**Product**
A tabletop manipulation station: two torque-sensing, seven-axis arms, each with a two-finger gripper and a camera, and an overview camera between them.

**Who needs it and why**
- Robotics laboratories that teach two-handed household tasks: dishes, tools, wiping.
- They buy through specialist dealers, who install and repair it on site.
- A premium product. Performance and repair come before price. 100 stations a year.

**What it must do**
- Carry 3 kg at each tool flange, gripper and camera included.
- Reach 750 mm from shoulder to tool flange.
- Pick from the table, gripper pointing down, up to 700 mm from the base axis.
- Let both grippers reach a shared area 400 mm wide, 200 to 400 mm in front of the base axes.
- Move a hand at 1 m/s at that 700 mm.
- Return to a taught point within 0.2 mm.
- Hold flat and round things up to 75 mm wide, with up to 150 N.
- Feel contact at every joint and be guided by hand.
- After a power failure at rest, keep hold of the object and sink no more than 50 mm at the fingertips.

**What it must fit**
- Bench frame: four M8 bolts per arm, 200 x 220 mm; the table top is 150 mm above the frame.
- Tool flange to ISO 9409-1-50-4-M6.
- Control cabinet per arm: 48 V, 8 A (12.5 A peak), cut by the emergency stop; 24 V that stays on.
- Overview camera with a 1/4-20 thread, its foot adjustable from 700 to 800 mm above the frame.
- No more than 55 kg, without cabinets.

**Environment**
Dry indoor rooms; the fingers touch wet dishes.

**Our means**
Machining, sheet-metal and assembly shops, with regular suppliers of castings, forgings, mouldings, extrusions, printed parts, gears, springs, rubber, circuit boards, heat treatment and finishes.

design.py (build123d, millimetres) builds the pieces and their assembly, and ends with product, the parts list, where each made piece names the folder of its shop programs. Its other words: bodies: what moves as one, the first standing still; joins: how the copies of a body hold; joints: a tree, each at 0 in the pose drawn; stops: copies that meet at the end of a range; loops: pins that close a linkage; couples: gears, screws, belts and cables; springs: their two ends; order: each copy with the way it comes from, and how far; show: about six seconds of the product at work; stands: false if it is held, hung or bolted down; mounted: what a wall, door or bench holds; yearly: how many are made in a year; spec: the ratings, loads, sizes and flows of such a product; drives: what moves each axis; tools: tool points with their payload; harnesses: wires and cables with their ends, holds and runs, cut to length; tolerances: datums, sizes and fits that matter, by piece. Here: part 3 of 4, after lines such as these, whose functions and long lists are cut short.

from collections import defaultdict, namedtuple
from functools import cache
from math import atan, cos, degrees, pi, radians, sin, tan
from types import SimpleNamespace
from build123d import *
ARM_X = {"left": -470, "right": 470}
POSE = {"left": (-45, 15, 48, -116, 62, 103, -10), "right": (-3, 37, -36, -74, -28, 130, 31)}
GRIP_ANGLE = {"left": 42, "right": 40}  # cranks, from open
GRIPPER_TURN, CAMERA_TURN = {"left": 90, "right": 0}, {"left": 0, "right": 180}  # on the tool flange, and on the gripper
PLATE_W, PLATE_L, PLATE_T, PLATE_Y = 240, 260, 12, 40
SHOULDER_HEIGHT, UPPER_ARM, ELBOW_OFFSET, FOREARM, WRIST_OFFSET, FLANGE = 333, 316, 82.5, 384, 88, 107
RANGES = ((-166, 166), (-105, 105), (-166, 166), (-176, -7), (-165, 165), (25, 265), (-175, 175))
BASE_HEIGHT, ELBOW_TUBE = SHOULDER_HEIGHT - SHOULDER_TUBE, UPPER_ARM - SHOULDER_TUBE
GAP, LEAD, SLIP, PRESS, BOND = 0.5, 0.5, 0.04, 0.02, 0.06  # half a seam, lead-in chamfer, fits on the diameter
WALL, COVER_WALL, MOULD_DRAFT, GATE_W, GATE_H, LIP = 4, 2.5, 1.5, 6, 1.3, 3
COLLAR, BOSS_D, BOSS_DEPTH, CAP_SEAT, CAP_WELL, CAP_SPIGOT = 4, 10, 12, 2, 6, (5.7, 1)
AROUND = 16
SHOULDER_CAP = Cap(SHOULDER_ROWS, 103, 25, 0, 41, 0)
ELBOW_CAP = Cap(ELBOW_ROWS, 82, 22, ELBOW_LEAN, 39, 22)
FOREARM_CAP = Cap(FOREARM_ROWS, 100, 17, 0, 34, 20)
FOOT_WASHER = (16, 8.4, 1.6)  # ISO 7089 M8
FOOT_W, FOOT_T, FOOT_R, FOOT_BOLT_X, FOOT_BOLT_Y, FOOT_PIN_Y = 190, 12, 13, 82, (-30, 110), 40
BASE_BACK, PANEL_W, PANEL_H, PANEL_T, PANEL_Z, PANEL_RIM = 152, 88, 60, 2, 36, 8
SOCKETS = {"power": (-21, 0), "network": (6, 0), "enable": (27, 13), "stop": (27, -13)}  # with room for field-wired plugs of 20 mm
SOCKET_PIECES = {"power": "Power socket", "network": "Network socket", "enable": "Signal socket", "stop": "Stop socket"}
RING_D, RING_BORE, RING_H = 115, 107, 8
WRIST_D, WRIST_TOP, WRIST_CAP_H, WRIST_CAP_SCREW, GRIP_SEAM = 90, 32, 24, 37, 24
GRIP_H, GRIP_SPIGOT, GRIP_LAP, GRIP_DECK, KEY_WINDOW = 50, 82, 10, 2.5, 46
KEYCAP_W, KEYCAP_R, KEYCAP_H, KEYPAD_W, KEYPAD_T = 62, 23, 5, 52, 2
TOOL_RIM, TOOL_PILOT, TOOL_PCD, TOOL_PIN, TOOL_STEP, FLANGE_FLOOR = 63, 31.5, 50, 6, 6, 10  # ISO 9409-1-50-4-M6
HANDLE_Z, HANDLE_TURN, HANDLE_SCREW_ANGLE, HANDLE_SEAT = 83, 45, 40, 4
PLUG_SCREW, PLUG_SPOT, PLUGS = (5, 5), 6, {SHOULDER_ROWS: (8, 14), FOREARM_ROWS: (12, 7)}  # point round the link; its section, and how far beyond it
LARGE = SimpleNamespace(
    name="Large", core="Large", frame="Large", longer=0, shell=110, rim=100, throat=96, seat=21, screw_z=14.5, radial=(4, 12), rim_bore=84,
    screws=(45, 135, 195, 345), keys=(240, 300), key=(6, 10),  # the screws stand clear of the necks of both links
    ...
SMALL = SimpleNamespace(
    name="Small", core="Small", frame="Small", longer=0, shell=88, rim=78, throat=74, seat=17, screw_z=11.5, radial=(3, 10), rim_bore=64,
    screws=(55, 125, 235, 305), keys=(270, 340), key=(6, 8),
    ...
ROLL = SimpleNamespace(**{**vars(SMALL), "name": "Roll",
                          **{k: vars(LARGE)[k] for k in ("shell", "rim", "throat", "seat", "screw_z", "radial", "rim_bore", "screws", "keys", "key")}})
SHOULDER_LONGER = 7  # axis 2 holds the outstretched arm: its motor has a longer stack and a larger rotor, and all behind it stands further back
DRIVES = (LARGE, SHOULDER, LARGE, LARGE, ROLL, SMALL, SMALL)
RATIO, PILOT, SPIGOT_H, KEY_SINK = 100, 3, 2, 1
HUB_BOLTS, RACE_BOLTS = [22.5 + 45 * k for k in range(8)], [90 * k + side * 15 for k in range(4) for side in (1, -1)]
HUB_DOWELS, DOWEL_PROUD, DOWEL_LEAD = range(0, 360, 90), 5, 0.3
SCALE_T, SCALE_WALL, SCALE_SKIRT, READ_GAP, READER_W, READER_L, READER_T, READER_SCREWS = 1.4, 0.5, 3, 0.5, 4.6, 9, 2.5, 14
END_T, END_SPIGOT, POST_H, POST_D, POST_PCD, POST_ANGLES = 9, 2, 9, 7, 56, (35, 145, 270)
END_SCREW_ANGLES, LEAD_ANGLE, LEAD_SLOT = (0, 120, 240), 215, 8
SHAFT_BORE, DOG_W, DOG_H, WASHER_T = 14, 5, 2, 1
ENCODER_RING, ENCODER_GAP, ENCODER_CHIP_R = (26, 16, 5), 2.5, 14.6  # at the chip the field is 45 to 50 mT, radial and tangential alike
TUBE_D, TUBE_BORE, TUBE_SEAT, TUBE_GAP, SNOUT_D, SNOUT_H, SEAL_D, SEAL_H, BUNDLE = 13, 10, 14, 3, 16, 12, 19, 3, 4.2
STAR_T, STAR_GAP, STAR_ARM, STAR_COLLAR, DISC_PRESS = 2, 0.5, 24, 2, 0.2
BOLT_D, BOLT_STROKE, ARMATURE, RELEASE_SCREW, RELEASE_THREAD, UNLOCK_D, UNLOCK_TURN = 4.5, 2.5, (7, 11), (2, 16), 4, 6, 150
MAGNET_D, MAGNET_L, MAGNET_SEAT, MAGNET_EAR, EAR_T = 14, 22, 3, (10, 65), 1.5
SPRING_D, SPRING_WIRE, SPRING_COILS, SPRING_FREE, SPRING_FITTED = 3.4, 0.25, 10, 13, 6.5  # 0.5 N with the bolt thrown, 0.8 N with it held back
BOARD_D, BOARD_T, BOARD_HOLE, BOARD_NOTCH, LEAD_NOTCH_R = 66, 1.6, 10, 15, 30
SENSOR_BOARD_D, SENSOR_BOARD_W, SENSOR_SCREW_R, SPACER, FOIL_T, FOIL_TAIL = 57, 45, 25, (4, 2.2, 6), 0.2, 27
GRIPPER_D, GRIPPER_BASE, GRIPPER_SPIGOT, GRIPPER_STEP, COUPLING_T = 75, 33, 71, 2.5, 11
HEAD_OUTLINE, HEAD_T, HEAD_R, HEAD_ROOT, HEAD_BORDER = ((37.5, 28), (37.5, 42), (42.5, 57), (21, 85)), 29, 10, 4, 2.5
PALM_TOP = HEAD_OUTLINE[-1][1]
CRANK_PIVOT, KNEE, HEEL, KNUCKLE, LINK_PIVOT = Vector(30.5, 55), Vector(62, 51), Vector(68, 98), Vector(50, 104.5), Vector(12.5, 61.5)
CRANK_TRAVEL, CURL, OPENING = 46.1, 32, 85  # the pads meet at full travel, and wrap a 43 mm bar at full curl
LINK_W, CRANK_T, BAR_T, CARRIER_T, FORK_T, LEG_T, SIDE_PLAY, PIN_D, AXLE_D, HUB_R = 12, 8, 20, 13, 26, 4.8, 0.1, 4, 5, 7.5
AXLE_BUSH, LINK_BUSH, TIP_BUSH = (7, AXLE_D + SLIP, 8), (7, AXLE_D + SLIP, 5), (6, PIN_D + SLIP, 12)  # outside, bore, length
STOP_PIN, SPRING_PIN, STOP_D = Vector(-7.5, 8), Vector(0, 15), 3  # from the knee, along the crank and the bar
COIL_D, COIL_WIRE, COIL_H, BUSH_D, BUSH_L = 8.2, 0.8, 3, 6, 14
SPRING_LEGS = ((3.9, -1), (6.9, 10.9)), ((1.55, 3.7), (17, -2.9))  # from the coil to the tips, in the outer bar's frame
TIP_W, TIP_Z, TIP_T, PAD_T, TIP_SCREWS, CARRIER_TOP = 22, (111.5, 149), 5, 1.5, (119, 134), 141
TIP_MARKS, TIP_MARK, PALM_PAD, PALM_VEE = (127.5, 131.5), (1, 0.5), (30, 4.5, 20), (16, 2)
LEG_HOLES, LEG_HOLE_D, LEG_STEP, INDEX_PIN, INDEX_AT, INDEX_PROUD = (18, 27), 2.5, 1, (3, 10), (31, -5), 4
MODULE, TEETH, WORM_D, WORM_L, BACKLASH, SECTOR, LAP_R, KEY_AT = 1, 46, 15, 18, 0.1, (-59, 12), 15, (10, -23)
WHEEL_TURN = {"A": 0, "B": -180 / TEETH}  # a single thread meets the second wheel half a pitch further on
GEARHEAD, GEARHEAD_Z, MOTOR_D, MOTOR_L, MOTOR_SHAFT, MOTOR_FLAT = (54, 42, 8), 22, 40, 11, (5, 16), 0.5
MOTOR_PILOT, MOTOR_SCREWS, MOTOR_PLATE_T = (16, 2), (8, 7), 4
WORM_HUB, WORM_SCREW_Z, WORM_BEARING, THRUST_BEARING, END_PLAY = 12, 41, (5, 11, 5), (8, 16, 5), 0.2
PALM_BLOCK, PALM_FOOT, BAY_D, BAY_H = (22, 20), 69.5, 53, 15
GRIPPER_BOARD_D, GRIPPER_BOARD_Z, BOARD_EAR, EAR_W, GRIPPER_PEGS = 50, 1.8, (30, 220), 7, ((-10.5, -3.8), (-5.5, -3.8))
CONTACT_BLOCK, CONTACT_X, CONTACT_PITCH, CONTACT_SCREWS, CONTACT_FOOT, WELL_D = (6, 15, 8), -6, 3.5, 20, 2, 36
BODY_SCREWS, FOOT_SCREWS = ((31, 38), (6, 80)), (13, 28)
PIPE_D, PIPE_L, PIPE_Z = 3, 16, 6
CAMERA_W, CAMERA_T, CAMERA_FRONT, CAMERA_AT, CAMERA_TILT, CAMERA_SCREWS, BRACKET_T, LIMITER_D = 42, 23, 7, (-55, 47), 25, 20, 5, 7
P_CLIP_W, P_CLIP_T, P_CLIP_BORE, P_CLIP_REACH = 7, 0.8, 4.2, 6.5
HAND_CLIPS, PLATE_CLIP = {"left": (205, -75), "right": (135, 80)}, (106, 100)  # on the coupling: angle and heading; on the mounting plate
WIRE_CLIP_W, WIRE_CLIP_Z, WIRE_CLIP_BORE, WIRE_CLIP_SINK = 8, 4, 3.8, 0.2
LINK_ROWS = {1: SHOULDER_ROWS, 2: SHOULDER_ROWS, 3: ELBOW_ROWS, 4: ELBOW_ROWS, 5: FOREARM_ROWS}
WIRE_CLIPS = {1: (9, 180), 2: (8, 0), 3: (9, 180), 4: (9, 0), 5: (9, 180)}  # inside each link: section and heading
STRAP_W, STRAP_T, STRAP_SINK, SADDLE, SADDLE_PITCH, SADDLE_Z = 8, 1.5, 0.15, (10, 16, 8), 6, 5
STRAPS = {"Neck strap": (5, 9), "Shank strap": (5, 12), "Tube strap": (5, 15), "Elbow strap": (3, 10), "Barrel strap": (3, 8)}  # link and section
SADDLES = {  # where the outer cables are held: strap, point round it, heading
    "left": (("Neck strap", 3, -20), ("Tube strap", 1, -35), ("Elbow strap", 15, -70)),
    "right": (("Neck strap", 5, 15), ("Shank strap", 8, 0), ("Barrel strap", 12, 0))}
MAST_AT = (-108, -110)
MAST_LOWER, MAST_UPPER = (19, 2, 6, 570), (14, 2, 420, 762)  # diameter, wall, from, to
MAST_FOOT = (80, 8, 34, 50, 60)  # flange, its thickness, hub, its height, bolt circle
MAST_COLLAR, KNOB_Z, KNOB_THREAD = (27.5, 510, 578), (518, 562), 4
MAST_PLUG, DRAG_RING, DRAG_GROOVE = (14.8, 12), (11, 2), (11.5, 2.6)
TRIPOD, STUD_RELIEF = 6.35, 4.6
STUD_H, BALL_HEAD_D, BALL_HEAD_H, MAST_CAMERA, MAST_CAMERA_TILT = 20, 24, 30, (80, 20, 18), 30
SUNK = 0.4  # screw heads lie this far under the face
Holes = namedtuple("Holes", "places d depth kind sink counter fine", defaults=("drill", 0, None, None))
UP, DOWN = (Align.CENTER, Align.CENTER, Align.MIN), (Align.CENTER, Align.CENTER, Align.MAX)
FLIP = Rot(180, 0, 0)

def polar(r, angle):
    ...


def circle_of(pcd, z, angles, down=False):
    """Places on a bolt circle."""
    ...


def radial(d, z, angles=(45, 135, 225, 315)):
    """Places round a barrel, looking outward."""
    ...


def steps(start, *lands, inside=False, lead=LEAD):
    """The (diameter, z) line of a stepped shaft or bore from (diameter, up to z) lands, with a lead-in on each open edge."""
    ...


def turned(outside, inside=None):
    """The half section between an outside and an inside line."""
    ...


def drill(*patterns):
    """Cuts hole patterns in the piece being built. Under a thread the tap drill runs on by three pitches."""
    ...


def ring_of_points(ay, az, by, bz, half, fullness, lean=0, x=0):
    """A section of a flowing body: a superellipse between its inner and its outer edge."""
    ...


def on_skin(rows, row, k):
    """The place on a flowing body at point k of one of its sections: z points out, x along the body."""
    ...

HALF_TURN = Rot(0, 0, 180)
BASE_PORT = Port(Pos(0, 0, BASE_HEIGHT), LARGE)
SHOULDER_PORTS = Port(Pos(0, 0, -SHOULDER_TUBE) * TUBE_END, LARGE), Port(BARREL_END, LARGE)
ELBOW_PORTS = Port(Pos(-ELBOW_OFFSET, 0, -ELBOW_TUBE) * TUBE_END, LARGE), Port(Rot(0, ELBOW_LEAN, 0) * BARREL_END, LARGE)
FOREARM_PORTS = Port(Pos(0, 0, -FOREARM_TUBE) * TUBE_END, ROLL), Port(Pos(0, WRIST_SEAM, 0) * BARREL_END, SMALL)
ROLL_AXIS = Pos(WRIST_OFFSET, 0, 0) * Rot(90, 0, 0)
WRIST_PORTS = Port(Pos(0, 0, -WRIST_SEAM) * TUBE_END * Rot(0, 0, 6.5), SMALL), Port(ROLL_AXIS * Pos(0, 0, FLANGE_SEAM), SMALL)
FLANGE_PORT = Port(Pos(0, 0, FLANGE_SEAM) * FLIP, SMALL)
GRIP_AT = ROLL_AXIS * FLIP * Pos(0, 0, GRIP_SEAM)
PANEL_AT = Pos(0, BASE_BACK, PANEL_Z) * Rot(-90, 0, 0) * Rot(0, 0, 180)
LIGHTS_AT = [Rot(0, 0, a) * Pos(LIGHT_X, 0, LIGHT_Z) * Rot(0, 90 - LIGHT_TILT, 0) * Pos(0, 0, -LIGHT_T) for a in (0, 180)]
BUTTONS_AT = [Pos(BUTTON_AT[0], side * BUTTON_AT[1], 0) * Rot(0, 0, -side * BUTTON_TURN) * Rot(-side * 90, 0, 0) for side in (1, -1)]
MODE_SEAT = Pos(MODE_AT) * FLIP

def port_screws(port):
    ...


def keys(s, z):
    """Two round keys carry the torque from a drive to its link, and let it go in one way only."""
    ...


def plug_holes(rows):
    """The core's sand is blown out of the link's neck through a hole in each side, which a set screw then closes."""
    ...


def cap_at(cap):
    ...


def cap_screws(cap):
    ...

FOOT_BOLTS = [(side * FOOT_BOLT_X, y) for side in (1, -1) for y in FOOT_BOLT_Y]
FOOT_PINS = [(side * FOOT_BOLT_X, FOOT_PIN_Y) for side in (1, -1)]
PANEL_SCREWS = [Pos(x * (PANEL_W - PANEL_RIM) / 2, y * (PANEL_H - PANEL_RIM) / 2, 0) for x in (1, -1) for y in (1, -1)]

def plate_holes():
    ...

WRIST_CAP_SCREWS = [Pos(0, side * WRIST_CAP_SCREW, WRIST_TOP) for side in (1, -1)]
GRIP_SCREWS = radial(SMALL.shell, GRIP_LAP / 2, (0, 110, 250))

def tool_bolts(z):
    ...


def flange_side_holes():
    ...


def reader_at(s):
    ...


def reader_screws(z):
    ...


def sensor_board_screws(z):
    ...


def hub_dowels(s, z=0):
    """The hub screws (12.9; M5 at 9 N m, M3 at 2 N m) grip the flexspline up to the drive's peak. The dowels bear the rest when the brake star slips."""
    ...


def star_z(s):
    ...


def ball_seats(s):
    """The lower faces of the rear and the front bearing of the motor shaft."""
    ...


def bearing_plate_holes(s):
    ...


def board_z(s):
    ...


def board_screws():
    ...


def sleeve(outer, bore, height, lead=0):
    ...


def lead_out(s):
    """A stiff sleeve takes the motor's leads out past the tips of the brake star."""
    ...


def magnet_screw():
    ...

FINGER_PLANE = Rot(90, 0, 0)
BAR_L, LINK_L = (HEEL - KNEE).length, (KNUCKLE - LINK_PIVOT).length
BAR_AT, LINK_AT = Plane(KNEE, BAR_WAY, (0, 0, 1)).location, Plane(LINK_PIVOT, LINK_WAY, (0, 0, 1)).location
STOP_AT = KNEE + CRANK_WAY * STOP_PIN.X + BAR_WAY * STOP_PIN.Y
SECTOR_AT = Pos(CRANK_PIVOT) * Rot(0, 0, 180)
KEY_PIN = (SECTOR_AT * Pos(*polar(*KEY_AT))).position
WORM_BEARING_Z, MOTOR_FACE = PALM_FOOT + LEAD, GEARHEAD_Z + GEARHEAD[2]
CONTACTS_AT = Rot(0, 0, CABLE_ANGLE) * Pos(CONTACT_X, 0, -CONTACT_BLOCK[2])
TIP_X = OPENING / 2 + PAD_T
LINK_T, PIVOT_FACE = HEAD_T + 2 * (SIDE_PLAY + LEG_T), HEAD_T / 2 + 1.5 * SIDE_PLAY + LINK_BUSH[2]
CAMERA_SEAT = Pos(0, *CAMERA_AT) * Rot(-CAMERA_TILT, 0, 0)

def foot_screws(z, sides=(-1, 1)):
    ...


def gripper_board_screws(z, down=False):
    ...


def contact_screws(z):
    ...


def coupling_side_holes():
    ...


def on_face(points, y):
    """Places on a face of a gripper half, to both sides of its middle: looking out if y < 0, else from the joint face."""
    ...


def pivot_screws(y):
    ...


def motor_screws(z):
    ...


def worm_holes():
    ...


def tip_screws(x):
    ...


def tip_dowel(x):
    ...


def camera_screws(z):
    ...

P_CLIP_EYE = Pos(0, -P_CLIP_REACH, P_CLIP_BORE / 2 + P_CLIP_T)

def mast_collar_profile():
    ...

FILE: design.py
def mast_collar_holes():
    return Holes([radial(MAST_COLLAR[0], z - MAST_COLLAR[1], [0])[0] for z in KNOB_Z], KNOB_THREAD, 7, "tap")


def make_mast_collar():
    with BuildPart() as collar:
        revolve(turned(*mast_collar_profile()), Axis.Z)
        drill(mast_collar_holes())
    return collar.part


def mast_stud_profile():
    """Ends in the 1/4-20 UNC tripod thread, ISO 1222."""
    return steps(-15, (MAST_UPPER[0] - 2 * MAST_UPPER[1] - 0.2, 0), (MAST_UPPER[0], 4), (10, STUD_H), (TRIPOD, STUD_H + 8)), None


def make_mast_stud():
    with BuildPart() as stud:
        revolve(turned(*mast_stud_profile()), Axis.Z)
        with Locations((0, 0, STUD_H)):
            add(sleeve(TRIPOD + 1, STUD_RELIEF, 2), mode=Mode.SUBTRACT)
    return stud.part


def make_thumb_screw(head, length):
    """The tip stands at z = 0."""
    with BuildPart() as screw:
        revolve(turned(steps(0, (KNOB_THREAD, length), (8, length + 6), (head, length + 14))), Axis.Z)
        with PolarLocations(head * 0.62, 6):
            Cylinder(head / 5, 2 * (length + 14), mode=Mode.SUBTRACT)
    return screw.part


HEAD_TOP = Pos(0, 0, BALL_HEAD_H - 4) * Rot(MAST_CAMERA_TILT, 0, 0) * Pos(0, 0, 18)


def make_ball_head():
    with BuildPart() as head:
        revolve(turned(steps(0, (BALL_HEAD_D, BALL_HEAD_H), lead=2)), Axis.Z)
        with Locations((0, 0, BALL_HEAD_H - 4)):
            Sphere(9)
        with Locations(HEAD_TOP):
            Cylinder(4, 14, align=DOWN)
            Cylinder(9, 4, align=DOWN)
            Cylinder(TRIPOD / 2, 5, align=UP)
        with Locations(*radial(BALL_HEAD_D - 2, 14, [90])):
            Cylinder(3, 8, align=UP)
            with Locations((0, 0, 6)):
                Box(14, 4, 8, align=UP)
        Cylinder(TRIPOD / 2, 9, align=UP, mode=Mode.SUBTRACT)
    return head.part


def make_mast_camera():
    width, depth, height = MAST_CAMERA
    with BuildPart() as camera:
        with BuildSketch(Plane.XZ):
            RectangleRounded(width, height, 7, align=(Align.CENTER, Align.MIN))
        extrude(amount=depth / 2, both=True)
        Cylinder(TRIPOD / 2, 6, align=UP, mode=Mode.SUBTRACT)
    return camera.part


# ---- Layout: where each copy sits, what it moves with, what holds it, and when it goes in
SCREWS = {  # those of the drives, links and grippers go in with medium threadlocker
    "Link screw": ("ISO10642", *LARGE.radial), "Wrist screw": ("ISO10642", *SMALL.radial), "Grip screw": ("ISO10642", 3, 6),
    "Large ring screw": ("ISO4762", *LARGE.ring_screw), "Small ring screw": ("ISO4762", *SMALL.ring_screw),
    "Large hub screw": ("ISO4762", *LARGE.hub_screw), "Small hub screw": ("ISO4762", *SMALL.hub_screw),
    "Large race screw": ("ISO4762", *LARGE.race_screw), "Small race screw": ("ISO4762", *SMALL.race_screw),
    "Plate screw": ("ISO4762", 3, 16), "Board screw": ("ISO4762", 2.5, 6), "Sensor screw": ("ISO4762", 2, 6), "Cover screw": ("ISO4762", 3, 8),
    "Spacer screw": ("ISO4762", 2, 12), "Motor screw": ("ISO4762", 2.5, 8), "Button screw": ("ISO7380", 3, 6),
    "Panel screw": ("ISO7380", 3, 8), "Foot bolt": ("ISO4762", 8, 25), "Coupling screw": ("ISO4762", 6, 14), "Gripper screw": ("ISO4762", 5, 40),
    "Bracket screw": ("ISO4762", 5, 45), "Body screw": ("ISO4762", 3, 25), "Worm set screw": ("ISO4026", 4, 4), "Mast set screw": ("ISO4026", 5, 6),
    "Plug screw": ("ISO4026", *PLUG_SCREW)}
GRIPPER_PINS = {"Crank axle": (AXLE_D, 24), "Key pin": (PIN_D, CRANK_T), "Bar pin": (PIN_D, BAR_T), "Stop pin": (STOP_D, BAR_T),
                "Knuckle pin": (PIN_D, FORK_T), "Index pin": INDEX_PIN}  # stainless, as the fingers get wet
PINS = {"Foot dowel": (6, 20), "Tool dowel": (6, 16), "Link key": LARGE.key, "Wrist key": SMALL.key, "Large hub dowel": LARGE.dowel,
        "Small hub dowel": SMALL.dowel, **GRIPPER_PINS}
PLACES, BODIES = defaultdict(list), defaultdict(list)
JOINS, JOINTS, COUPLES, LOOPS, STOPS, SPRINGS, MOTORS, TOOLS, ORDER, MOUNTED, HARNESSES = ([] for _ in range(11))
TOP, BOTTOM = (0, 0, 1), (0, 0, -1)


def point(at, *p):
    return [round(v, 4) for v in (at * Pos(*p)).position]


def way(at, direction=TOP):
    return [round(v, 6) for v in (at * Pos(direction)).position - at.position]


def fit(steps, name, places, body, side=TOP, travel=60, join=None):
    """Places copies of a piece on a body, as one step of the order for each direction; they come from that side of their own frame."""
    several = isinstance(places, list)
    copies = []
    for at in places if several else [places]:
        PLACES[name].append(at)
        copies.append(f"{name}-{len(PLACES[name])}")
        BODIES[body].append(copies[-1])
        if join:
            JOINS.append([copies[-1], *join])
        if side is None or len(copies) > 1 and steps[-1].get("from") == way(at, side):
            steps[-1]["put"].append(copies[-1])
        else:
            steps.append({"put": [copies[-1]], "from": way(at, side), "travel": travel} if steps else {"put": [copies[-1]]})
    return copies if several else copies[0]


def fit_group(steps, name, built, at, side=TOP, travel=60):
    ORDER.append({"group": name, "steps": built})
    steps.append({"put": [f"@{name}"], "from": way(at, side), "travel": travel})


def fit_bearing(steps, name, at, fixed, turning, housing, side):
    """Presses a ball bearing into its housing, and gives its inner ring."""
    fit(steps, f"{name} outer ring", at, fixed, side, join=(housing, "press"))
    return fit(steps, f"{name} inner ring", at, turning, None)


def fit_thrust_bearing(steps, seat, fixed, turning, side):
    fit(steps, "Thrust bearing seat ring", seat, fixed, side)
    fit(steps, "Thrust bearing shaft ring", seat * Pos(0, 0, THRUST_BEARING[2]) * FLIP, turning, None)


def hinge(name, on, moves, at, **more):
    JOINTS.append({"name": name, "type": "hinge", "on": on, "moves": moves, "at": point(at, 0, 0, 0), "axis": way(at), **more})


def fixings(s):
    return "Link" if s.shell == LARGE.shell else "Wrist"

def fit_drive(name, s, at, out, fixed, moving):
    """Builds one drive cartridge aside: at is the frame of its housing, out that of its output."""
    rotor, bolt_body, z = f"{name} rotor", f"{name} bolt", lambda height: at * Pos(0, 0, height)
    steps, spindle, lid, rear, rear_seat = [], [], [], s.back - END_T, ball_seats(s)[0]
    carrier = fit(steps, f"{s.frame} stator carrier", at, fixed)
    front_ring = fit_bearing(steps, f"{s.core} shaft bearing", z(ball_seats(s)[1]), fixed, rotor, carrier, BOTTOM)
    stator = fit(steps, f"{s.frame} stator", at, fixed, BOTTOM, join=(carrier, "glue"))
    shaft = fit(spindle, f"{s.frame} motor shaft", at, rotor)
    star = fit(spindle, f"{s.core} brake star", z(star_z(s)), f"{name} star")
    disc = fit(spindle, f"{s.core} disc spring", z(star_z(s) + STAR_T), rotor)
    fit(spindle, f"{s.core} clutch ring", z(-s.longer), rotor, join=(shaft, "press"))
    magnets = fit(spindle, f"{s.frame} rotor", z(s.stack[0]), rotor, join=(shaft, "glue"))
    fit(spindle, f"{s.core} shaft bearing inner ring", z(rear_seat), rotor, BOTTOM, join=(shaft, "press"))
    fit(spindle, f"{s.core} shaft bearing outer ring", z(rear_seat), fixed, None)
    fit_group(steps, f"{name} spindle", spindle, at, BOTTOM, 80)
    JOINS.append([front_ring, shaft, "press"])
    plate = fit(lid, f"{s.core} bearing plate", z(-s.longer), fixed)
    fit(lid, f"{s.core} wave washer", z(rear_seat - WASHER_T), fixed, join=(plate, "press"))
    fit_group(steps, f"{name} bearing plate", lid, at, BOTTOM)
    fit(steps, "Plate screw", [at * p for p in bearing_plate_holes(s)[0].places], fixed)

    coil_at = at * Pos(-s.bolt_r, 0, rear + MAGNET_SEAT) * FLIP
    pole, plunger = coil_at * Pos(0, 0, BOLT_STROKE + ARMATURE[1]), []  # the arm is powered: the magnet holds the bolt back
    magnet = fit(plunger, "Brake magnet", coil_at, fixed)
    shim = fit(plunger, "Brake shim", pole, fixed, BOTTOM, join=(magnet, "glue"))
    spring = fit(plunger, "Brake spring", pole, fixed, BOTTOM)
    bolt = fit(plunger, "Brake bolt", pole * FLIP, bolt_body)
    fit(plunger, "Release screw", pole * Pos(0, 0, RELEASE_SCREW[1] - RELEASE_THREAD), bolt_body)
    fit_group(steps, f"{name} brake", plunger, coil_at)
    fit(steps, "Board screw", coil_at * magnet_screw(), fixed)
    hub = fit(steps, "Encoder hub", z(board_z(s) + ENCODER_GAP), rotor, BOTTOM, join=(shaft, "glue"))
    fit(steps, "Motor encoder ring", z(board_z(s) + ENCODER_GAP), rotor, BOTTOM, join=(hub, "glue"))

    wave_z = s.spline[0] - SPIGOT_H
    fit(steps, f"{s.core} circular spline", at, fixed)
    cam = fit(steps, f"{s.core} wave generator", z(wave_z), rotor, None, join=(shaft, "press"))
    cup = fit(steps, f"{s.core} flexspline", out, moving, None)
    fit(steps, f"{s.core} grease seal", z(wave_z + s.wave), rotor, None, join=(cam, "press"))
    key = f"{fixings(s)} key"
    housing = fit(steps, f"{s.name} drive housing", at, fixed)
    fit(steps, key, [at * p for p in keys(s, -s.seat)], fixed, BOTTOM, 25, join=(housing, "press"))
    race = fit(steps, f"{s.core} output bearing outer ring", z(-s.roller[2] / 2), fixed)
    fit(steps, f"{s.core} output bearing inner ring", out * Pos(0, 0, -s.roller[2] / 2), moving, None)
    fit(steps, f"{s.core} ring screw", [at * p for p in circle_of(s.ring_pcd, s.roller[2] / 2 - s.ring_screw[0] - SUNK, s.bolts)], fixed)
    fit(steps, f"{s.core} encoder scale", z(s.roller[2] / 2), fixed, join=(race, "press"))

    gauged, head_at = [], out * reader_at(s)
    sensor = fit(gauged, f"{s.name} torque sensor", out, moving)
    fit(gauged, key, [out * FLIP * p for p in keys(s, -s.seat)], moving, BOTTOM, 25, join=(sensor, "press"))
    fit(gauged, f"{s.core} hub dowel", [out * p for p in hub_dowels(s, -DOWEL_PROUD)], moving, BOTTOM, 25, join=(sensor, "press"))
    tube = fit(gauged, f"{s.frame} cable tube", out, moving, travel=130, join=(sensor, "press"))
    foil = fit(gauged, f"{s.core} gauge foil", out * Pos(0, 0, s.hub_top), moving, join=(sensor, "glue"))
    head = fit(gauged, f"{s.core} read head", head_at, moving)
    fit(gauged, "Sensor screw", [head_at * p for p in reader_screws(READER_T)], moving)
    fit_group(steps, f"{name} sensor", gauged, out, travel=110)
    fit(steps, f"{s.core} race screw", [out * p for p in circle_of(s.race_pcd, s.hub_top, RACE_BOLTS)], moving)
    fit(steps, f"{s.core} hub screw", [out * p for p in circle_of(s.hub_pcd, s.hub_top, HUB_BOLTS)], moving)
    amplifier_at, board_at = out * Pos(0, 0, s.hub_top + SPACER[2]), z(board_z(s)) * FLIP
    fit(steps, "Board spacer", [out * p for p in sensor_board_screws(s.hub_top)], moving)
    amplifier = fit(steps, "Sensor board", amplifier_at, moving)
    fit(steps, "Spacer screw", [amplifier_at * p for p in sensor_board_screws(BOARD_T)], moving)
    grommet = fit(steps, "Grommet", out * Pos(0, 0, s.hub_top + SNOUT_H), moving, join=(tube, "press"))
    board = fit(steps, "Drive board", board_at, fixed)
    anchor = fit(steps, "Board grommet", board_at, fixed, join=(board, "press"))
    last = fit(steps, "Board screw", [board_at * p for p in board_screws()], fixed)[-1]

    hinge(f"{name} rotor", fixed, rotor, z(s.stack[0]))
    hinge(f"{name} slip clutch", rotor, f"{name} star", z(star_z(s) + STAR_T / 2), holds_by=[disc, star])
    JOINTS.append({"name": f"{name} brake", "type": "slide", "on": fixed, "moves": bolt_body, "at": point(at, -s.bolt_r, 0, s.back), "axis": way(at),
                   "range": [0, BOLT_STROKE]})
    STOPS.extend([{"joint": f"{name} brake", "at": 0, "between": [bolt, shim]}, {"joint": f"{name} brake", "at": BOLT_STROKE, "between": [bolt, plate]}])
    SPRINGS.append({"copy": spring, "from": [fixed, point(pole, 0, 0, SPRING_FITTED)], "to": [bolt_body, point(pole, 0, 0, 0)]})
    COUPLES.append({"follows": f"{name} rotor", "drive": name, "ratio": -RATIO, "between": [cam, cup], "unit": True})
    MOTORS.append({"joint": name, "by": [stator, magnets], "rated": s.torque, "peak": s.peak, "speed": s.speed, "brake": True})
    return SimpleNamespace(name=name, size=s, at=at, out=out, fixed=fixed, moving=moving, steps=steps, stator=stator, magnet=magnet, board=board,
                           board_at=board_at, amplifier=amplifier, amplifier_at=amplifier_at, grommet=grommet, anchor=anchor, coil_at=coil_at,
                           foil=foil, head=head, head_at=head_at, last=last)


def fit_finger(name, plane, angle, wrist, steps, crank, sprung):
    """Pins the outer bar, the tip carrier and the inner link to a crank, once the body is screwed shut."""
    about = lambda pivot: plane * Pos(pivot) * Rot(0, 0, angle) * Pos(-pivot)
    bar_at, link_at = about(CRANK_PIVOT) * BAR_AT, about(LINK_PIVOT) * LINK_AT
    tip_at = plane * Pos(LINK_PIVOT + (KNUCKLE - LINK_PIVOT).rotate(Axis.Z, angle) - KNUCKLE)
    coils = [bar_at * Pos(0, 0, side * (CRANK_T + COIL_H + 3 * SIDE_PLAY) / 2 - COIL_H / 2) for side in (1, -1)]
    springs = [fit(steps, "Finger spring", coil, f"{name} bar", side, 20) for coil, side in zip(coils, (TOP, BOTTOM))]  # on the ends of the knee's bush
    bar = fit(steps, "Outer bar", bar_at, f"{name} bar", (1, 0, 0), 30)
    fit(steps, "Bar pin", bar_at * Pos(0, 0, -BAR_T / 2), f"{name} bar", join=(bar, "press"))
    fit(steps, "Stop pin", bar_at * Pos(SPRING_PIN.Y, 0, -BAR_T / 2), f"{name} bar", join=(bar, "press"))
    stop = fit(steps, "Stop pin", about(CRANK_PIVOT) * Pos(STOP_AT) * Pos(0, 0, -BAR_T / 2), f"{name} crank", join=(crank, "press"))
    link_steps, tip_steps, pad_at = [], [], tip_at * Pos(OPENING / 2, 0, 0) * Rot(0, 90, 0)
    link = fit(link_steps, "Inner link", link_at, f"{name} link")
    fit(link_steps, "Link bush", [at * Pos(0, 0, HEAD_T / 2 + SIDE_PLAY) for at in (link_at, link_at * FLIP)], f"{name} link", travel=20, join=(link, "press"))
    fit_group(steps, f"{name} link", link_steps, link_at, (1, 0, 0))
    carrier = fit(tip_steps, "Tip carrier", tip_at, f"{name} tip")
    fit(tip_steps, "Tip bush", [tip_at * Pos(p) * Pos(0, 0, -TIP_BUSH[2] / 2) for p in (KNUCKLE, HEEL)], f"{name} tip", travel=20, join=(carrier, "press"))
    fit(tip_steps, "Index pin", tip_at * tip_dowel(TIP_X + TIP_T - INDEX_PROUD), f"{name} tip", BOTTOM, join=(carrier, "press"))
    tip = fit(tip_steps, "Fingertip", pad_at * Pos(0, 0, PAD_T), f"{name} tip", BOTTOM)
    fit(tip_steps, "Cover screw", [tip_at * p for p in tip_screws(TIP_X + TIP_T + 4)], f"{name} tip")
    fit(tip_steps, "Finger pad", pad_at, f"{name} tip", BOTTOM, join=(tip, "glue"))
    fit_group(steps, f"{name} tip", tip_steps, tip_at, (0, 1, 0))
    fit(steps, "Bar pin", bar_at * Pos(BAR_L, 0, -BAR_T / 2), f"{name} bar", join=(bar, "press"))
    fit(steps, "Knuckle pin", link_at * Pos(LINK_L, 0, -FORK_T / 2), f"{name} link", join=(link, "press"))
    hinge(f"{name} curl", f"{name} crank", f"{name} bar", bar_at, range=[-CURL, 0],
          after={f"{name[:-1]}A": CURL - angle, **{joint: 0 for joint in sprung if name not in joint}})
    hinge(f"{name} heel", f"{name} bar", f"{name} tip", bar_at * Pos(BAR_L, 0, 0))
    hinge(f"{name} link", wrist, f"{name} link", link_at, range=[-angle, CRANK_TRAVEL - angle], after=sprung)
    LOOPS.append({"between": [f"{name} link", f"{name} tip"], "at": point(link_at, LINK_L, 0, 0), "axis": way(plane)})
    STOPS.append({"joint": f"{name} curl", "at": 0, "between": [bar, stop]})
    SPRINGS.extend({"copy": spring, "from": [f"{name} crank", point(at, *SPRING_LEGS[0][1], COIL_WIRE / 2)],
                    "to": [f"{name} bar", point(at, *SPRING_LEGS[1][1], COIL_H - COIL_WIRE / 2)]} for spring, at in zip(springs, coils))


def fit_half(steps, name, at, wrist):
    """A half of the gripper's body, with the bushes of the crank axles."""
    half = fit(steps, name, at, wrist)
    fit(steps, "Axle bush", [at * p for p in on_face([tuple(CRANK_PIVOT)[:2]], -CRANK_T / 2 - SIDE_PLAY)], wrist, BOTTOM, 20, join=(half, "press"))
    return half


def fit_gripper(arm, at, wrist):
    """The coupling, the gripper and its camera; at is the gripper's foot."""
    angle, face, worm_body, steps = GRIP_ANGLE[arm], at * Pos(0, 0, -COUPLING_T), f"{arm} worm", []
    built, contacts_at, boot_at = [], at * CONTACTS_AT, face * coupling_side_holes()[0].places[0]
    coupling = fit(built, "Coupling", face, wrist)
    boot = fit(built, "Cable boot", boot_at, wrist, join=(coupling, "press"))
    contacts = fit(built, "Contact block", contacts_at, wrist)
    fit(built, "Sensor screw", [contacts_at * p for p in contact_screws(CONTACT_FOOT)], wrist)
    fit_group(ORDER, f"{arm} coupling", built, face)
    fit(ORDER, "Coupling screw", [face * p for p in tool_bolts(COUPLING_T - 6 - SUNK)], wrist)

    back_at = at * HALF_TURN
    fit_half(steps, "Gripper back", back_at, wrist)
    train, spun = [], at * Rot(0, 0, angle * TEETH)
    worm_at = spun * Pos(0, 0, CRANK_PIVOT.Y)
    palm = fit(train, "Palm block", at, wrist)
    fit_bearing(train, "Worm bearing", at * Pos(0, 0, WORM_BEARING_Z), wrist, worm_body, palm, BOTTOM)
    fit_thrust_bearing(train, at * Pos(0, 0, PALM_FOOT) * FLIP, wrist, worm_body, TOP)
    worm = fit(train, "Worm", worm_at, worm_body, BOTTOM)
    fit_thrust_bearing(train, at * Pos(0, 0, MOTOR_FACE + MOTOR_PILOT[1]), wrist, worm_body, BOTTOM)
    built = []
    motor = fit(built, "Gripper motor", at * Pos(0, 0, GEARHEAD_Z), wrist)
    output = fit(built, "Gripper motor shaft", spun * Pos(0, 0, GEARHEAD_Z), worm_body, None)
    fit(built, "Motor plate", at * Pos(0, 0, MOTOR_FACE + MOTOR_PLATE_T) * FLIP, wrist, BOTTOM)
    fit(built, "Motor screw", [at * p for p in motor_screws(MOTOR_FACE + MOTOR_PLATE_T)], wrist)
    fit_group(train, f"{arm} gear motor", built, at, BOTTOM)
    fit(train, "Worm set screw", worm_at * worm_holes()[1].places[0], worm_body, travel=15)
    hinge(f"{arm} worm", wrist, worm_body, worm_at)
    fingers, sprung = [], {f"{arm} finger {letter} curl": 0 for letter in "AB"}  # the springs hold the bars at their stops
    for k, (letter, turn) in enumerate(WHEEL_TURN.items()):
        name, plane, built = f"{arm} finger {letter}", at * Rot(0, 0, 180 * k) * FINGER_PLANE, []
        crank_at = plane * Pos(CRANK_PIVOT) * Rot(0, 0, angle) * Pos(-CRANK_PIVOT)
        crank = fit(built, "Crank", crank_at, f"{name} crank")
        fit(built, "Knee bush", crank_at * Pos(KNEE) * Pos(0, 0, -BUSH_L / 2), f"{name} crank", join=(crank, "press"))
        wheel = fit(built, f"Worm wheel {letter}", crank_at * SECTOR_AT * Rot(0, 0, turn), f"{name} crank")
        for pin, spot in (("Crank axle", CRANK_PIVOT), ("Key pin", KEY_PIN)):
            copy = fit(built, pin, crank_at * Pos(spot) * Pos(0, 0, -PINS[pin][1] / 2), f"{name} crank", join=(crank, "press"))
            JOINS.append([copy, wheel, "press"])
        fit_group(train, f"{name} crank", built, plane, (1, 0, 0))
        hinge(name, wrist, f"{name} crank", plane * Pos(CRANK_PIVOT), range=[-angle, CRANK_TRAVEL - angle], after=sprung)
        COUPLES.append({"follows": name, "drive": f"{arm} worm", "ratio": 1 / TEETH, "between": [wheel, worm]} if k else
                       {"follows": f"{arm} worm", "drive": name, "ratio": TEETH, "between": [worm, wheel]})
        fingers.append((name, plane, crank))
    fit_group(steps, f"{arm} worm drive", train, at, (0, -1, 0))
    # Both cranks together, at 27 % efficiency (the mesh 34 % at friction 0.12, less the bushes and bearings): 175 to 230 N at the pads, 150 mm/s.
    MOTORS.append({"joint": f"{arm} finger A", "by": [motor, output], "rated": 6.5, "peak": 19.8, "speed": 75, "brake": True})
    built = []
    front = fit_half(built, "Gripper front", at, wrist)
    fit_group(steps, f"{arm} gripper front", built, at, (0, -1, 0))
    fit(steps, "Light pipe", at * radial(GRIPPER_D, PIPE_Z, [270])[0], wrist, travel=25, join=(front, "glue"))
    last = fit(steps, "Body screw", [at * p for p in on_face(BODY_SCREWS, 3 - HEAD_T / 2)], wrist)[-1]
    fit(steps, "Index pin", at * Pos(*INDEX_AT, -INDEX_PROUD), wrist, BOTTOM, join=(front, "press"))
    board = fit(steps, "Gripper board", at * Pos(0, 0, GRIPPER_BOARD_Z), wrist, BOTTOM)
    fit(steps, "Button screw", [at * p for p in gripper_board_screws(GRIPPER_BOARD_Z, True)], wrist)
    fit(steps, "Palm pad", at * Pos(0, PALM_PAD[2] / 2, PALM_TOP) * FINGER_PLANE, wrist, (0, 1, 0), join=(palm, "glue"))
    for name, plane, crank in fingers:
        fit_finger(name, plane, angle, wrist, steps, crank, sprung)
    fit(steps, "Pivot screw", [half * p for half in (at, back_at) for p in pivot_screws(PIVOT_FACE)], wrist, travel=30)
    fit_group(ORDER, f"{arm} gripper", steps, at)
    side = at * Rot(0, 0, CAMERA_TURN[arm])
    fit(ORDER, "Gripper screw", [side * p for p in foot_screws(GRIPPER_BASE, [1])], wrist)
    bracket = fit(ORDER, "Camera bracket", side, wrist, (0, -1, 0))
    fit(ORDER, "Bracket sleeve", [side * p for p in foot_screws(GRIPPER_BASE, [-1])], wrist, join=(bracket, "press"))
    fit(ORDER, "Bracket screw", [side * p for p in foot_screws(GRIPPER_BASE + BRACKET_T, [-1])], wrist)
    seat = side * CAMERA_SEAT
    camera = fit(ORDER, "Wrist camera", seat, wrist, (0, -1, 0))
    fit(ORDER, "Wrist camera front", seat * Pos(0, 0, CAMERA_T - CAMERA_FRONT), wrist, None)
    fit(ORDER, "Cover screw", [seat * p * FLIP for p in camera_screws(1 - BRACKET_T)], wrist, travel=15)
    return SimpleNamespace(at=at, board=board, motor=motor, boot=boot, boot_at=boot_at, camera=camera, seat=seat, contacts=contacts, last=last)


def link_frames(arm):
    """The frames of the foot and of links 1 to 7; z is the link's own axis."""
    chain = (Pos(0, 0, SHOULDER_HEIGHT) * Rot(0, 0, -90), Rot(-90, 0, 0), Pos(0, -UPPER_ARM, 0) * Rot(90, 0, 0), Pos(ELBOW_OFFSET, 0, 0) * Rot(90, 0, 0),
             Pos(-ELBOW_OFFSET, FOREARM, 0) * Rot(-90, 0, 0), Rot(90, 0, 0), ROLL_AXIS)
    frames = [Pos(ARM_X[arm], 0, PLATE_T)]
    for step, angle in zip(chain, POSE[arm]):
        frames.append(frames[-1] * step * Rot(0, 0, angle))
    return frames


def fit_base(arm, at):
    """The base is fitted out and wired through its open foot, before it goes on its plate."""
    steps, lights = [], []
    base = fit(steps, "Base", at, "frame")
    fit(steps, "Base ring", at * Pos(0, 0, BASE_HEIGHT - GAP - RING_H), "frame", join=(base, "press"))  # the first link keeps it captive
    for light in LIGHTS_AT:
        lens = fit(steps, "Status lens", at * light, "frame", join=(base, "glue"))
        lights.append(fit(steps, "Status LED strip", at * light, "frame", join=(lens, "glue")))
        steps[-1] = {"put": lights[-1:], "path": [way(at * light, (0, 0, -25)), way(at, (0, 0, -BASE_HEIGHT))]}
    built, sockets = [], {}
    fit(built, "Connector panel", at * PANEL_AT, "frame")
    for name, spot in SOCKETS.items():
        kind = "Power" if name == "power" else "Signal"
        sockets[name] = fit(built, SOCKET_PIECES[name], at * PANEL_AT * Pos(*spot, PANEL_T), "frame")
        nut = fit(built, f"{kind} socket nut", at * PANEL_AT * Pos(*spot, 0) * FLIP, "frame")
    fit_group(steps, f"{arm} connector panel", built, at * PANEL_AT)
    fit(steps, "Panel screw", [at * PANEL_AT * p * Pos(0, 0, PANEL_T) for p in PANEL_SCREWS], "frame")
    return SimpleNamespace(at=at, copy=base, lights=lights, sockets=sockets, nut=nut, steps=steps)


def fit_cable_clip(at, body):
    clip = fit(ORDER, "Cable clip", at, body, travel=20)
    fit(ORDER, "Button screw", at * Pos(0, 0, 2 * P_CLIP_T), body, travel=20)
    return {"by": clip, "at": point(at * P_CLIP_EYE, 0, 0, 0), "along": way(at, (1, 0, 0))}


def bolt_down(arm, base):
    """Puts the base on its plate, and gives the plate's two cable clips."""
    under = base.at * Pos(0, 0, -PLATE_T)
    plate = fit(ORDER, "Mounting plate", under, "frame")
    MOUNTED.append(plate)
    fit(ORDER, "Foot dowel", [base.at * Pos(*p, -10) for p in FOOT_PINS], "frame", join=(plate, "press"))
    fit_group(ORDER, f"{arm} base", base.steps, base.at)
    fit(ORDER, "Foot washer", [base.at * Pos(*p, FOOT_T) for p in FOOT_BOLTS], "frame")
    fit(ORDER, "Foot bolt", [base.at * Pos(*p, FOOT_T + FOOT_WASHER[2]) for p in FOOT_BOLTS], "frame")
    return [fit_cable_clip(under * p, "frame") for p in plate_holes()[-1].places]


def fit_strap(name, spot, heading, places, links, bodies):
    """Gives the strap's saddle and its place."""
    k, row = STRAPS[name]
    strap = fit(ORDER, name, places[k], bodies[k], join=(links[k], "tie"))
    ORDER[-1] = {"put": [strap], "in_place": "wound"}
    seat = places[k] * on_skin(LINK_ROWS[k], row, spot) * Pos(0, 0, STRAP_T - 2 * STRAP_SINK) * Rot(0, 0, heading)
    return fit(ORDER, "Cable saddle", seat, bodies[k], travel=20), seat


def fit_link(piece, k, at, body, port, travel):
    """A flowing link with its wire clip, which goes in beforehand through the tube."""
    rows, (row, heading), built = LINK_ROWS[k], WIRE_CLIPS[k], []
    link = fit(built, piece, at, body)
    seat = on_skin(rows, row, AROUND // 2) * FLIP * Pos(0, 0, WALL - WIRE_CLIP_SINK) * Rot(0, 0, heading)
    clip = fit(built, "Wire clip", at * seat, body, join=(link, "glue"))
    stations = [seat.position, *[sum(ring_of_points(*section), Vector()) / AROUND for section in (*rows[row:-2:2], rows[-1])]]
    built[-1] = {"put": [clip], "path": [way(at, b - a) for a, b in zip(stations, [*stations[1:-1], stations[-1] + (0, 0, -20)])]}
    if rows in PLUGS:
        fit(built, "Plug screw", [at * p * Pos(0, 0, -1.2) for p in plug_holes(rows).places], body, travel=15)
    fit_group(ORDER, body, built, at * port.at, BOTTOM, travel)
    return link, (clip, at * seat)


def fit_arm(arm):
    frames, body = link_frames(arm), ["frame", *(f"{arm} link {k}" for k in range(1, 8))]
    base = fit_base(arm, frames[0])
    links = (  # piece, place, the port toward the foot, the port toward the hand
        ("Base", frames[0], None, BASE_PORT),
        ("Shoulder link", frames[1] * Rot(0, 0, 180), *SHOULDER_PORTS),
        ("Shoulder link", frames[2] * Rot(-90, 0, 180), *SHOULDER_PORTS[::-1]),
        ("Elbow link", frames[3] * Pos(ELBOW_OFFSET, 0, 0), *ELBOW_PORTS),
        ("Elbow link", frames[4] * Rot(90, 0, 0), *ELBOW_PORTS[::-1]),
        ("Forearm", frames[5], *FOREARM_PORTS),
        ("Wrist housing", frames[6], *WRIST_PORTS),
        ("Flange body", frames[7], FLANGE_PORT, None))
    drives, clips, copies, places = [], {}, [base.copy], [at for _, at, _, _ in links]
    for k, s in enumerate(DRIVES, 1):
        name, near, far = f"{arm} axis {k}", links[k - 1][3], links[k][2]
        hinge(name, body[k - 1], body[k], places[k - 1] * near.at, range=[limit - POSE[arm][k - 1] for limit in RANGES[k - 1]])
        sides = [(places[k - 1] * near.at, body[k - 1]), (places[k] * far.at, body[k])]
        (at, fixed), (out, moving) = sides[::-1] if s is ROLL else sides  # the forearm carries its own roll motor
        drives.append(fit_drive(name, s, at, out * FLIP, fixed, moving))
        steps, screw = base.steps if k == 1 else ORDER, f"{fixings(s)} screw"
        fit_group(steps, f"{name} drive", drives[-1].steps, places[k - 1] * near.at, travel=120)
        fit(steps, screw, [places[k - 1] * p * Pos(0, 0, -SUNK) for p in port_screws(near)], body[k - 1], travel=40)
        if k == 1:
            anchors = bolt_down(arm, base)
        if k in LINK_ROWS:
            link, clips[k] = fit_link(links[k][0], k, places[k], body[k], far, 120 if s is ROLL else 35)
        elif far is FLANGE_PORT:
            built, socket_at = [], places[k] * flange_side_holes()[-1].places[0]
            link = fit(built, links[k][0], places[k], body[k])
            socket = fit(built, "Hand socket", socket_at, body[k], travel=15)  # screwed in while its lead is free to turn
            fit_group(ORDER, body[k], built, places[k], travel=35)
        else:
            link = fit(ORDER, links[k][0], places[k], body[k], way(far.at, BOTTOM), 35)
        copies.append(link)
        fit(ORDER, screw, [places[k] * p * Pos(0, 0, -SUNK) for p in port_screws(far)], body[k], travel=40)

    flange, handle_at = frames[7], frames[7] * Rot(0, 0, HANDLE_TURN) * Pos(0, 0, HANDLE_Z)
    fit(ORDER, "Grommet", flange * flange_side_holes()[2].places[0], body[7], travel=15, join=(copies[7], "press"))
    handle = fit(ORDER, "Side handle", handle_at, body[7], (1, 0, 0), 30)
    fit(ORDER, "Cover screw", [flange * p * Pos(0, 0, HANDLE_SEAT) for p in flange_side_holes()[1].places], body[7], travel=35)
    buttons = [fit(ORDER, piece, handle_at * p, body[7], travel=20, join=(handle, "glue"))
               for piece, p in zip(("Enabling switch", "Handle button", "Mode button"), (*BUTTONS_AT, MODE_SEAT))]
    fit(ORDER, "Tool dowel", flange * Pos(TOOL_PCD / 2, 0, FLANGE - 10), body[7], join=(copies[7], "press"))
    TOOLS.append({"on": copies[7], "at": point(flange, 0, 0, FLANGE), "payload_kg": 3})  # the gripper and its camera count toward it
    for k, name, cap in ((1, "Shoulder", SHOULDER_CAP), (2, "Shoulder", SHOULDER_CAP), (3, "Elbow", ELBOW_CAP), (4, "Elbow", ELBOW_CAP), (5, "Forearm", FOREARM_CAP)):
        fit(ORDER, f"{name} cap", places[k] * cap_at(cap), body[k], travel=30)
        fit(ORDER, "Cover screw", [places[k] * p * Pos(0, 0, CAP_SEAT) for p in cap_screws(cap)], body[k], travel=30)
    fit(ORDER, "Wrist cap", frames[6] * Pos(0, 0, WRIST_TOP), body[6], travel=30)
    fit(ORDER, "Cover screw", [frames[6] * p * Pos(0, 0, CAP_SEAT) for p in WRIST_CAP_SCREWS], body[6], travel=30)
    grip_at = frames[6] * GRIP_AT
    grip = fit(ORDER, "Grip", grip_at, body[6])
    fit(ORDER, "Grip screw", [grip_at * p * Pos(0, 0, -SUNK) for p in GRIP_SCREWS], body[6], travel=12)
    built, keypad_at = [], grip_at * Pos(0, 0, GRIP_H + KEYCAP_H - KEYPAD_T)
    keycap = fit(built, "Keypad cap", grip_at * Pos(0, 0, GRIP_H), body[6], join=(grip, "snap"))
    keypad = fit(built, "Keypad", keypad_at, body[6], join=(keycap, "glue"))
    fit_group(ORDER, f"{arm} keypad", built, grip_at)
    gripper = fit_gripper(arm, flange * Pos(0, 0, FLANGE + COUPLING_T) * Rot(0, 0, GRIPPER_TURN[arm]), body[7])
    angle, heading = HAND_CLIPS[arm]
    hand_clip = fit_cable_clip(gripper.at * radial(GRIPPER_D, 1 - COUPLING_T / 2, [angle])[0] * Rot(0, 0, heading), body[7])
    saddles = [fit_strap(*saddle, places, copies, body) for saddle in SADDLES[arm]]
    return SimpleNamespace(name=arm, base=base, drives=drives, copies=copies, places=places, socket=socket, socket_at=socket_at, buttons=buttons,
                           handle=handle, handle_at=handle_at, keypad=keypad, keypad_at=keypad_at, gripper=gripper, clips=clips,
                           hand_clip=hand_clip, saddles=saddles, anchors=anchors if ARM_X[arm] > 0 else anchors[::-1])


def fit_mast():
    # The extension slides and the ball head swivels until their screws clamp them; both stand with the frame
    at = lambda z: Pos(*MAST_AT, z)
    tips = lambda d, z, angles: [at(0) * p for p in radial(d, z, angles)]
    MOUNTED.append(fit(ORDER, "Mast foot", at(0), "frame"))
    tube = fit(ORDER, "Mast tube", at(MAST_LOWER[2]), "frame")
    fit(ORDER, "Mast set screw", [p * Pos(0, 0, 6) for p in tips(MAST_LOWER[0], MAST_FOOT[3] - 15, (0, 90))], "frame")
    built = []
    extension = fit(built, "Mast extension", at(MAST_UPPER[2]), "frame")
    fit(built, "Mast plug", at(MAST_UPPER[2]), "frame", BOTTOM, join=(extension, "glue"))
    fit(built, "Drag ring", at(MAST_UPPER[2] - MAST_PLUG[1] / 2), "frame", BOTTOM)
    fit_group(ORDER, "mast extension", built, at(0), travel=200)
    collar = fit(ORDER, "Mast collar", at(MAST_COLLAR[1]), "frame", travel=270)
    fit(ORDER, "Collar screw", tips(MAST_LOWER[0], KNOB_Z[0], [0]), "frame")
    fit(ORDER, "Mast knob", tips(MAST_UPPER[0], KNOB_Z[1], [0]), "frame")
    fit(ORDER, "Mast stud", at(MAST_UPPER[3]), "frame", join=(extension, "glue"))
    fit(ORDER, "Ball head", at(MAST_UPPER[3] + STUD_H), "frame")
    camera_at = at(MAST_UPPER[3] + STUD_H) * HEAD_TOP
    camera = fit(ORDER, "Mast camera", camera_at, "frame")
    fit(ORDER, "Mast camera front", camera_at * Pos(0, -MAST_CAMERA[1] / 2, MAST_CAMERA[2] / 2) * Rot(90, 0, 0), "frame", None)
    return SimpleNamespace(tube=tube, collar=collar, camera=camera, camera_at=camera_at)


ARMS, MAST = [fit_arm(arm) for arm in POSE], fit_mast()

# ---- Wiring
# Rails: each arm's control cabinet sends two through the M23 socket, with one return. They run with the RS-485 pair and the two enabling lines
#   from drive to drive through the hollow shafts.
#   +48 V, 8 A (12.5 A peak), on two wires a pole, is switched by the stop contactors and feeds only bridges and brakes. Each drive board holds it
#   with 136 uF and a 54 V suppressor; all that lies on it bears 80 V or more.
#   +24 V, 1.2 A stands through every stop. From it, or through a diode from +48 V, each drive board makes +12 V (gates, 0.1 A) and +5 V (0.5 A: lights 0.12 A,
#   +3.3 V logic 0.1 A). Its fuse F2 (1 A) gives +24F to the sensor board, which makes its own +5 V and +3.3 V, and on axis 7 feeds
#   the enabling switch and the hand socket (0.5 A) and ends the bus in 120 ohm.
#   +24 V, 2 A (3 A peak) for the gripper and +5 V, 0.7 A for each camera come by their own cables, outside the arm.
# Motors: the three-phase bridge of their drive board, J3. Brakes: F1 (0.5 A), Q7 and J4, full on for 50 ms to pull and at 20 % to hold;
#   without current the spring throws the bolt.
# Encoders: U9 under the drive board reads the motor's ring; the joint's read head, at the output bearing, is on J4 of the sensor board.
# Torque gauges: J3 of the sensor board, which talks by I2C through the hollow shaft to J2 of the drive board.
# Lights: J5 of axis 1. Keypad: J5 of axis 7. Guiding and mode buttons and enabling switch: J2 of sensor board 7.
# Gripper motor: the three-phase bridge of the gripper board, J2, limited to 2 A, and to 6 A for the 0.3 s of a grip, which at stall is 3 A from the supply.
#   Its Hall sensors: J3. There are no fans.
# Stop: both channels of the stop button and of the outer enabling switch go from their sockets through the M23 socket to the cabinet, and so do EN1 and EN2,
#   which the handle's three-position switch ties to +24F and to GND in its middle position only. The drives brake the arm, then two contactors in series
#   cut +48 V and the gripper's +24 V (stop category 1): all eight motors lose their supply and the seven bolts drop, while controllers and sensors stay on.
# Braking: the chopper (54 V) lies on the arm's side of contactors and fuse. If it is cut off too, each drive shorts its windings from 58 V.
# No mains enters the station. The supplies' fuses (10 A slow, 2 A, and 3.15 A for the gripper), the chopper and the earth are in the cabinets.
BUS_AMPS = (8, 7.5, 6, 5, 3, 2.2, 1.4)  # +48 V into axes 1 to 7
LOGIC_AMPS = (1.2, 1.1, 1, 0.9, 0.8, 0.7, 0.6, 0.5)  # +24 V likewise, and into the hand socket
PLUG_PAIR = Pos(-5, -15, 52) * Rot(90, 0, 0)  # from the seam of axis 5
WIRE_WAYS = {6: ((20, -3, 20), (45, 5, 11), (56, 19, 0), (62, 38, 10), (82, 38, 30))}  # through the wrist
LEAVES = {"left gripper": (-630, 0, 60), "right gripper": (630, 0, 120),
          "left camera": (-310, 0, 120), "right camera": (310, 0, 60)}  # where the outer cables go down through the bench, and from which side
CABLE_LOOPS = {  # where the outer cables hang on the way to each hold; the loops are long enough for the full travel of each axis
    "left gripper": (
        (),
        ((-343, -572, 490), (-320, -605, 535), (-322, -650, 570), (-356, -665, 600), (-392, -625, 607), (-404, -571, 599), (-408, -512, 586)),
        ((-449, -400, 578), (-469, -340, 547)),
        ((-547, -263, 540), (-576, -251, 490), (-599, -242, 435), (-624, -206, 396), (-636, -143, 409), (-620, -116, 459), (-593, -111, 513), (-568, -99, 565)),
        ((-533, 40, 587), (-491, 105, 515), (-470, 131, 418), (-462, 135, 310), (-452, 152, 206), (-457, 198, 111), (-506, 266, 52), (-570, 235, 30))),
    "left camera": (
        ((-343, -617, 392), (-357, -603, 407)),
        ((-374, -604, 458), (-362, -634, 510), (-358, -678, 552), (-384, -690, 595), (-410, -647, 616), (-409, -578, 604), (-407, -511, 584)),
        ((-453, -400, 572), (-474, -344, 545)),
        ((-542, -258, 536), (-547, -234, 482), (-547, -219, 424), (-555, -181, 381), (-572, -119, 394), (-575, -99, 449), (-567, -103, 508), (-558, -98, 566)),
        ((-528, 43, 578), (-478, 100, 491), (-419, 120, 403), (-347, 128, 323), (-282, 131, 245), (-225, 139, 160), (-210, 175, 80), (-265, 225, 40), (-345, 195, 25))),
    "right gripper": (
        (),
        ((112, -581, 419), (141, -599, 361), (162, -650, 338), (201, -703, 348), (244, -694, 383), (254, -641, 407), (249, -573, 422)),
        ((314, -493, 472), (334, -481, 493)),
        ((363, -402, 524), (402, -375, 491), (457, -390, 479), (507, -409, 502), (534, -394, 550), (523, -346, 582), (502, -291, 588)),
        ((501, -118, 574), (490, -16, 542), (486, 59, 462), (483, 107, 356), (472, 140, 242), (469, 180, 139), (505, 254, 61), (570, 235, 30))),
    "right camera": (
        ((35, -621, 516), (62, -612, 506)),
        ((125, -633, 444), (141, -684, 415), (167, -732, 391), (222, -730, 385), (243, -686, 396), (242, -627, 407), (241, -569, 423)),
        ((309, -488, 472), (332, -476, 491)),
        ((384, -428, 547), (430, -461, 565), (468, -487, 586), (511, -460, 610), (516, -401, 611), (509, -351, 603), (501, -292, 591)),
        ((503, -111, 569), (488, -2, 521), (481, 68, 418), (448, 104, 306), (371, 119, 214), (280, 127, 148), (215, 165, 85), (255, 225, 45), (340, 195, 28)))}
MAST_COUPLER, MAST_TIES, USB_Z = [-186, -115, 750], (542, 430, 320, 210, 100), 8
LONG_SHAFT, SHORT_SHAFT = (14, 125, 11, 23), (14, 105, 11, 23)  # plug to the board's grommet, to the tube's grommet, to the fork, to the sensor board
SHOULDER_SHAFT = (LONG_SHAFT[0], LONG_SHAFT[1] + SHOULDER_LONGER, *LONG_SHAFT[2:])
CUT = {  # free lengths, run by run
    "Large motor": (53,), "Small motor": (40,), "Large brake": (22,), "Small brake": (20,), "gauges": (28,), "Large read head": (37,), "Small read head": (27,),
    "base": (32, 140, 62, 55), "network": (140,), "lights": (15, 110, 85),
    1: (120, 72, *LONG_SHAFT), 2: (98, 100, *SHOULDER_SHAFT), 3: (95, 65, *LONG_SHAFT), 4: (95, 95, *LONG_SHAFT),
    "pigtail": (32, *SHORT_SHAFT),
    5: (150, 78), 6: (158, *SHORT_SHAFT), 7: (*SHORT_SHAFT[:2], 30),
    "hand socket": (70,), "keypad": (95,), "buttons": (68, 24, 24, 22), "gripper motor": (62,), "gripper sensors": (62,),
    "mast camera": (80,), "mast": (200, 112.5, 110.3, 110.3, 110.3, 170),
    "left gripper": (49, 490, 191, 550, 1015, 125),
    "left camera": (85, 510, 188, 550, 1110, 125),
    "right gripper": (49, 545, 112, 525, 1030, 125),
    "right camera": (115, 495, 109, 525, 1110, 125)}
POWER, LOGIC, SIGNAL, FINE, FINEST = "AWG20 PTFE flex", "AWG24 PTFE flex", "AWG26 PTFE flex", "AWG28 PTFE", "AWG30 PTFE"
WIRES = {"+48V": f"{POWER} red", "GND": f"{POWER} black", "A": f"{SIGNAL} twisted pair white", "B": f"{SIGNAL} twisted pair blue",
         "EN1": f"{SIGNAL} grey", "EN2": f"{SIGNAL} violet", "+24V": f"{LOGIC} pink"}
THIN_WIRES = WIRES | {"+24F": f"{SIGNAL} orange", "GND": f"{SIGNAL} brown", "SCL": f"{SIGNAL} yellow", "SDA": f"{SIGNAL} green"}
BUS_NETS = ("+48V", "+48V", "GND", "GND", "A", "B", "EN1", "EN2", "+24V")
INLET, SHAFT, IN_TURN = (1, 2, 6, 7, 3, 8, 4, 9, 5), (1, 2, 8, 9, 3, 10, 4, 11, 12), range(1, 10)  # their pins in J1, J2 and the M23 socket
SENSOR_PINS = (("+24F", 13), ("GND", 6), ("SCL", 7), ("SDA", 14))
HAND_PINS = (*SENSOR_PINS, *zip(BUS_NETS[4:8], SHAFT[4:8]))  # through axis 7


def harness(name, after, ends, runs, lengths, cover=None, **more):
    """Each None in the runs takes the next of the free lengths; the cover goes on the first run."""
    free = iter(lengths)
    runs = [[next(free) if p is None else p for p in run] for run in runs]
    if cover:
        runs[0] = {"via": runs[0], "cover": cover}
    HARNESSES.append({"name": name, **({"after": after} if after else {}), "ends": ends, "runs": runs, **more})


def plug(board, ref, **more):
    return {"board": board, "ref": ref, **more}


def inlet(drive):
    return plug(drive.board, "J1", out=way(drive.board_at, (0, -1, 0)))


def end(copy, by, at, **more):
    """An end on a bought unit: the wires leave along z, and the pins count along x."""
    return {"on": copy, "by": by, "at": point(at, 0, 0, 0), "out": way(at), "row": way(at, (1, 0, 0)), **more}


def solder_cups(copy, at, count, r):
    return end(copy, "solder", at, pins={str(k + 1): point(at, *polar(r, 360 * k / count), 0) for k in range(count)})


def bus(first, first_pins, second, second_pins, k):
    """The wires from axis k to the next."""
    amps = {"+48V": BUS_AMPS[k] / 2, "GND": (BUS_AMPS[k] + LOGIC_AMPS[k]) / 2, "+24V": LOGIC_AMPS[k]}
    return [[net, f"{first}.{a}", f"{second}.{b}", WIRES[net], amps.get(net, 0.05)] for net, a, b in zip(BUS_NETS, first_pins, second_pins)]


def lead(name, after, unit, socket, length, size, amps, cores, *led):
    """The wires that a bought unit comes with, pin for pin to its plug."""
    harness(name, after, {"unit": unit, "board": socket}, [["unit", None, *led, "board"]], length,
            wires=[[net, f"unit.{pin}", f"board.{pin}", f"{size} {colour}", amps] for pin, (net, colour) in enumerate(cores.items(), 1)])


def through_shaft(drive, pins=SENSOR_PINS):
    """From the drive board to a fork and the sensor board, threaded and pinned on the bench. The wires twist in the cable tube, between two grommets that grip them."""
    top, feed = drive.size.hub_top + SNOUT_H, LOGIC_AMPS[-1] * (pins is HAND_PINS) + 0.03
    ends = {"shaft": plug(drive.board, "J2", fitted_in_place=True), "sensor": plug(drive.amplifier, "J1")}
    holds = {"anchor": {"by": drive.anchor, "at": point(drive.board_at, 0, 0, -1.3), "along": way(drive.at)},
             "grip": {"by": drive.grommet, "at": point(drive.out, 0, 0, top - 2), "along": way(drive.out)}}
    trunk = ["shaft", None, "anchor", None, "grip", None]
    wires = [[net, f"shaft.{pin}", f"sensor.{k}", THIN_WIRES[net], feed if k < 3 else 0.02] for k, (net, pin) in enumerate(pins, 1)]
    if pins is HAND_PINS:
        return ends, holds, [[*trunk, "sensor"]], wires
    holds["fork"] = {"at": point(drive.out, 0, 0, top + 9), "along": way(drive.out), "body": drive.moving}
    return ends, holds, [[*trunk, "fork"], ["fork", None, "sensor"]], wires


def wire_drive(drive):
    s = drive.size
    slot = drive.at * Rot(0, 0, LEAD_ANGLE)
    size, amps = ("AWG20 PTFE", 6.5) if s.core == LARGE.core else ("AWG22 PTFE", 3)
    lead(f"{drive.name} motor", drive.last, end(drive.stator, "lead", drive.at * lead_out(s), pitch=2), plug(drive.board, "J3", amps=6.5), CUT[f"{s.core} motor"],
         size, amps, {"W": "grey", "V": "black", "U": "brown"}, point(slot, s.stator / 2 + 6.5, 0, s.back - END_T / 2))
    coil = drive.coil_at * radial(MAGNET_D, MAGNET_L - 2, [270])[0] * Rot(0, 0, 90)
    lead(f"{drive.name} brake", drive.last, end(drive.magnet, "lead", coil, pitch=1.25), plug(drive.board, "J4"), CUT[f"{s.core} brake"],
         FINE, 0.1, {"+48B": "red", "BRAKE": "violet"})
    lead(f"{drive.name} gauges", drive.last, end(drive.foil, "lead", drive.out * Pos(0, FOIL_TAIL - 1, s.hub_top + FOIL_T), pitch=1), plug(drive.amplifier, "J3"),
         CUT["gauges"], FINEST, 0.01, {"+3V3": "red", "SIGP": "green", "SIGN": "white", "GND": "black"})
    lead(f"{drive.name} read head", drive.last, end(drive.head, "lead", drive.head_at * Pos(0, 0, READER_T), pitch=1), plug(drive.amplifier, "J4"),
         CUT[f"{s.core} read head"], FINEST, 0.05, {"+3V3": "red", "GND": "black", "SCL": "yellow", "SDA": "green"})
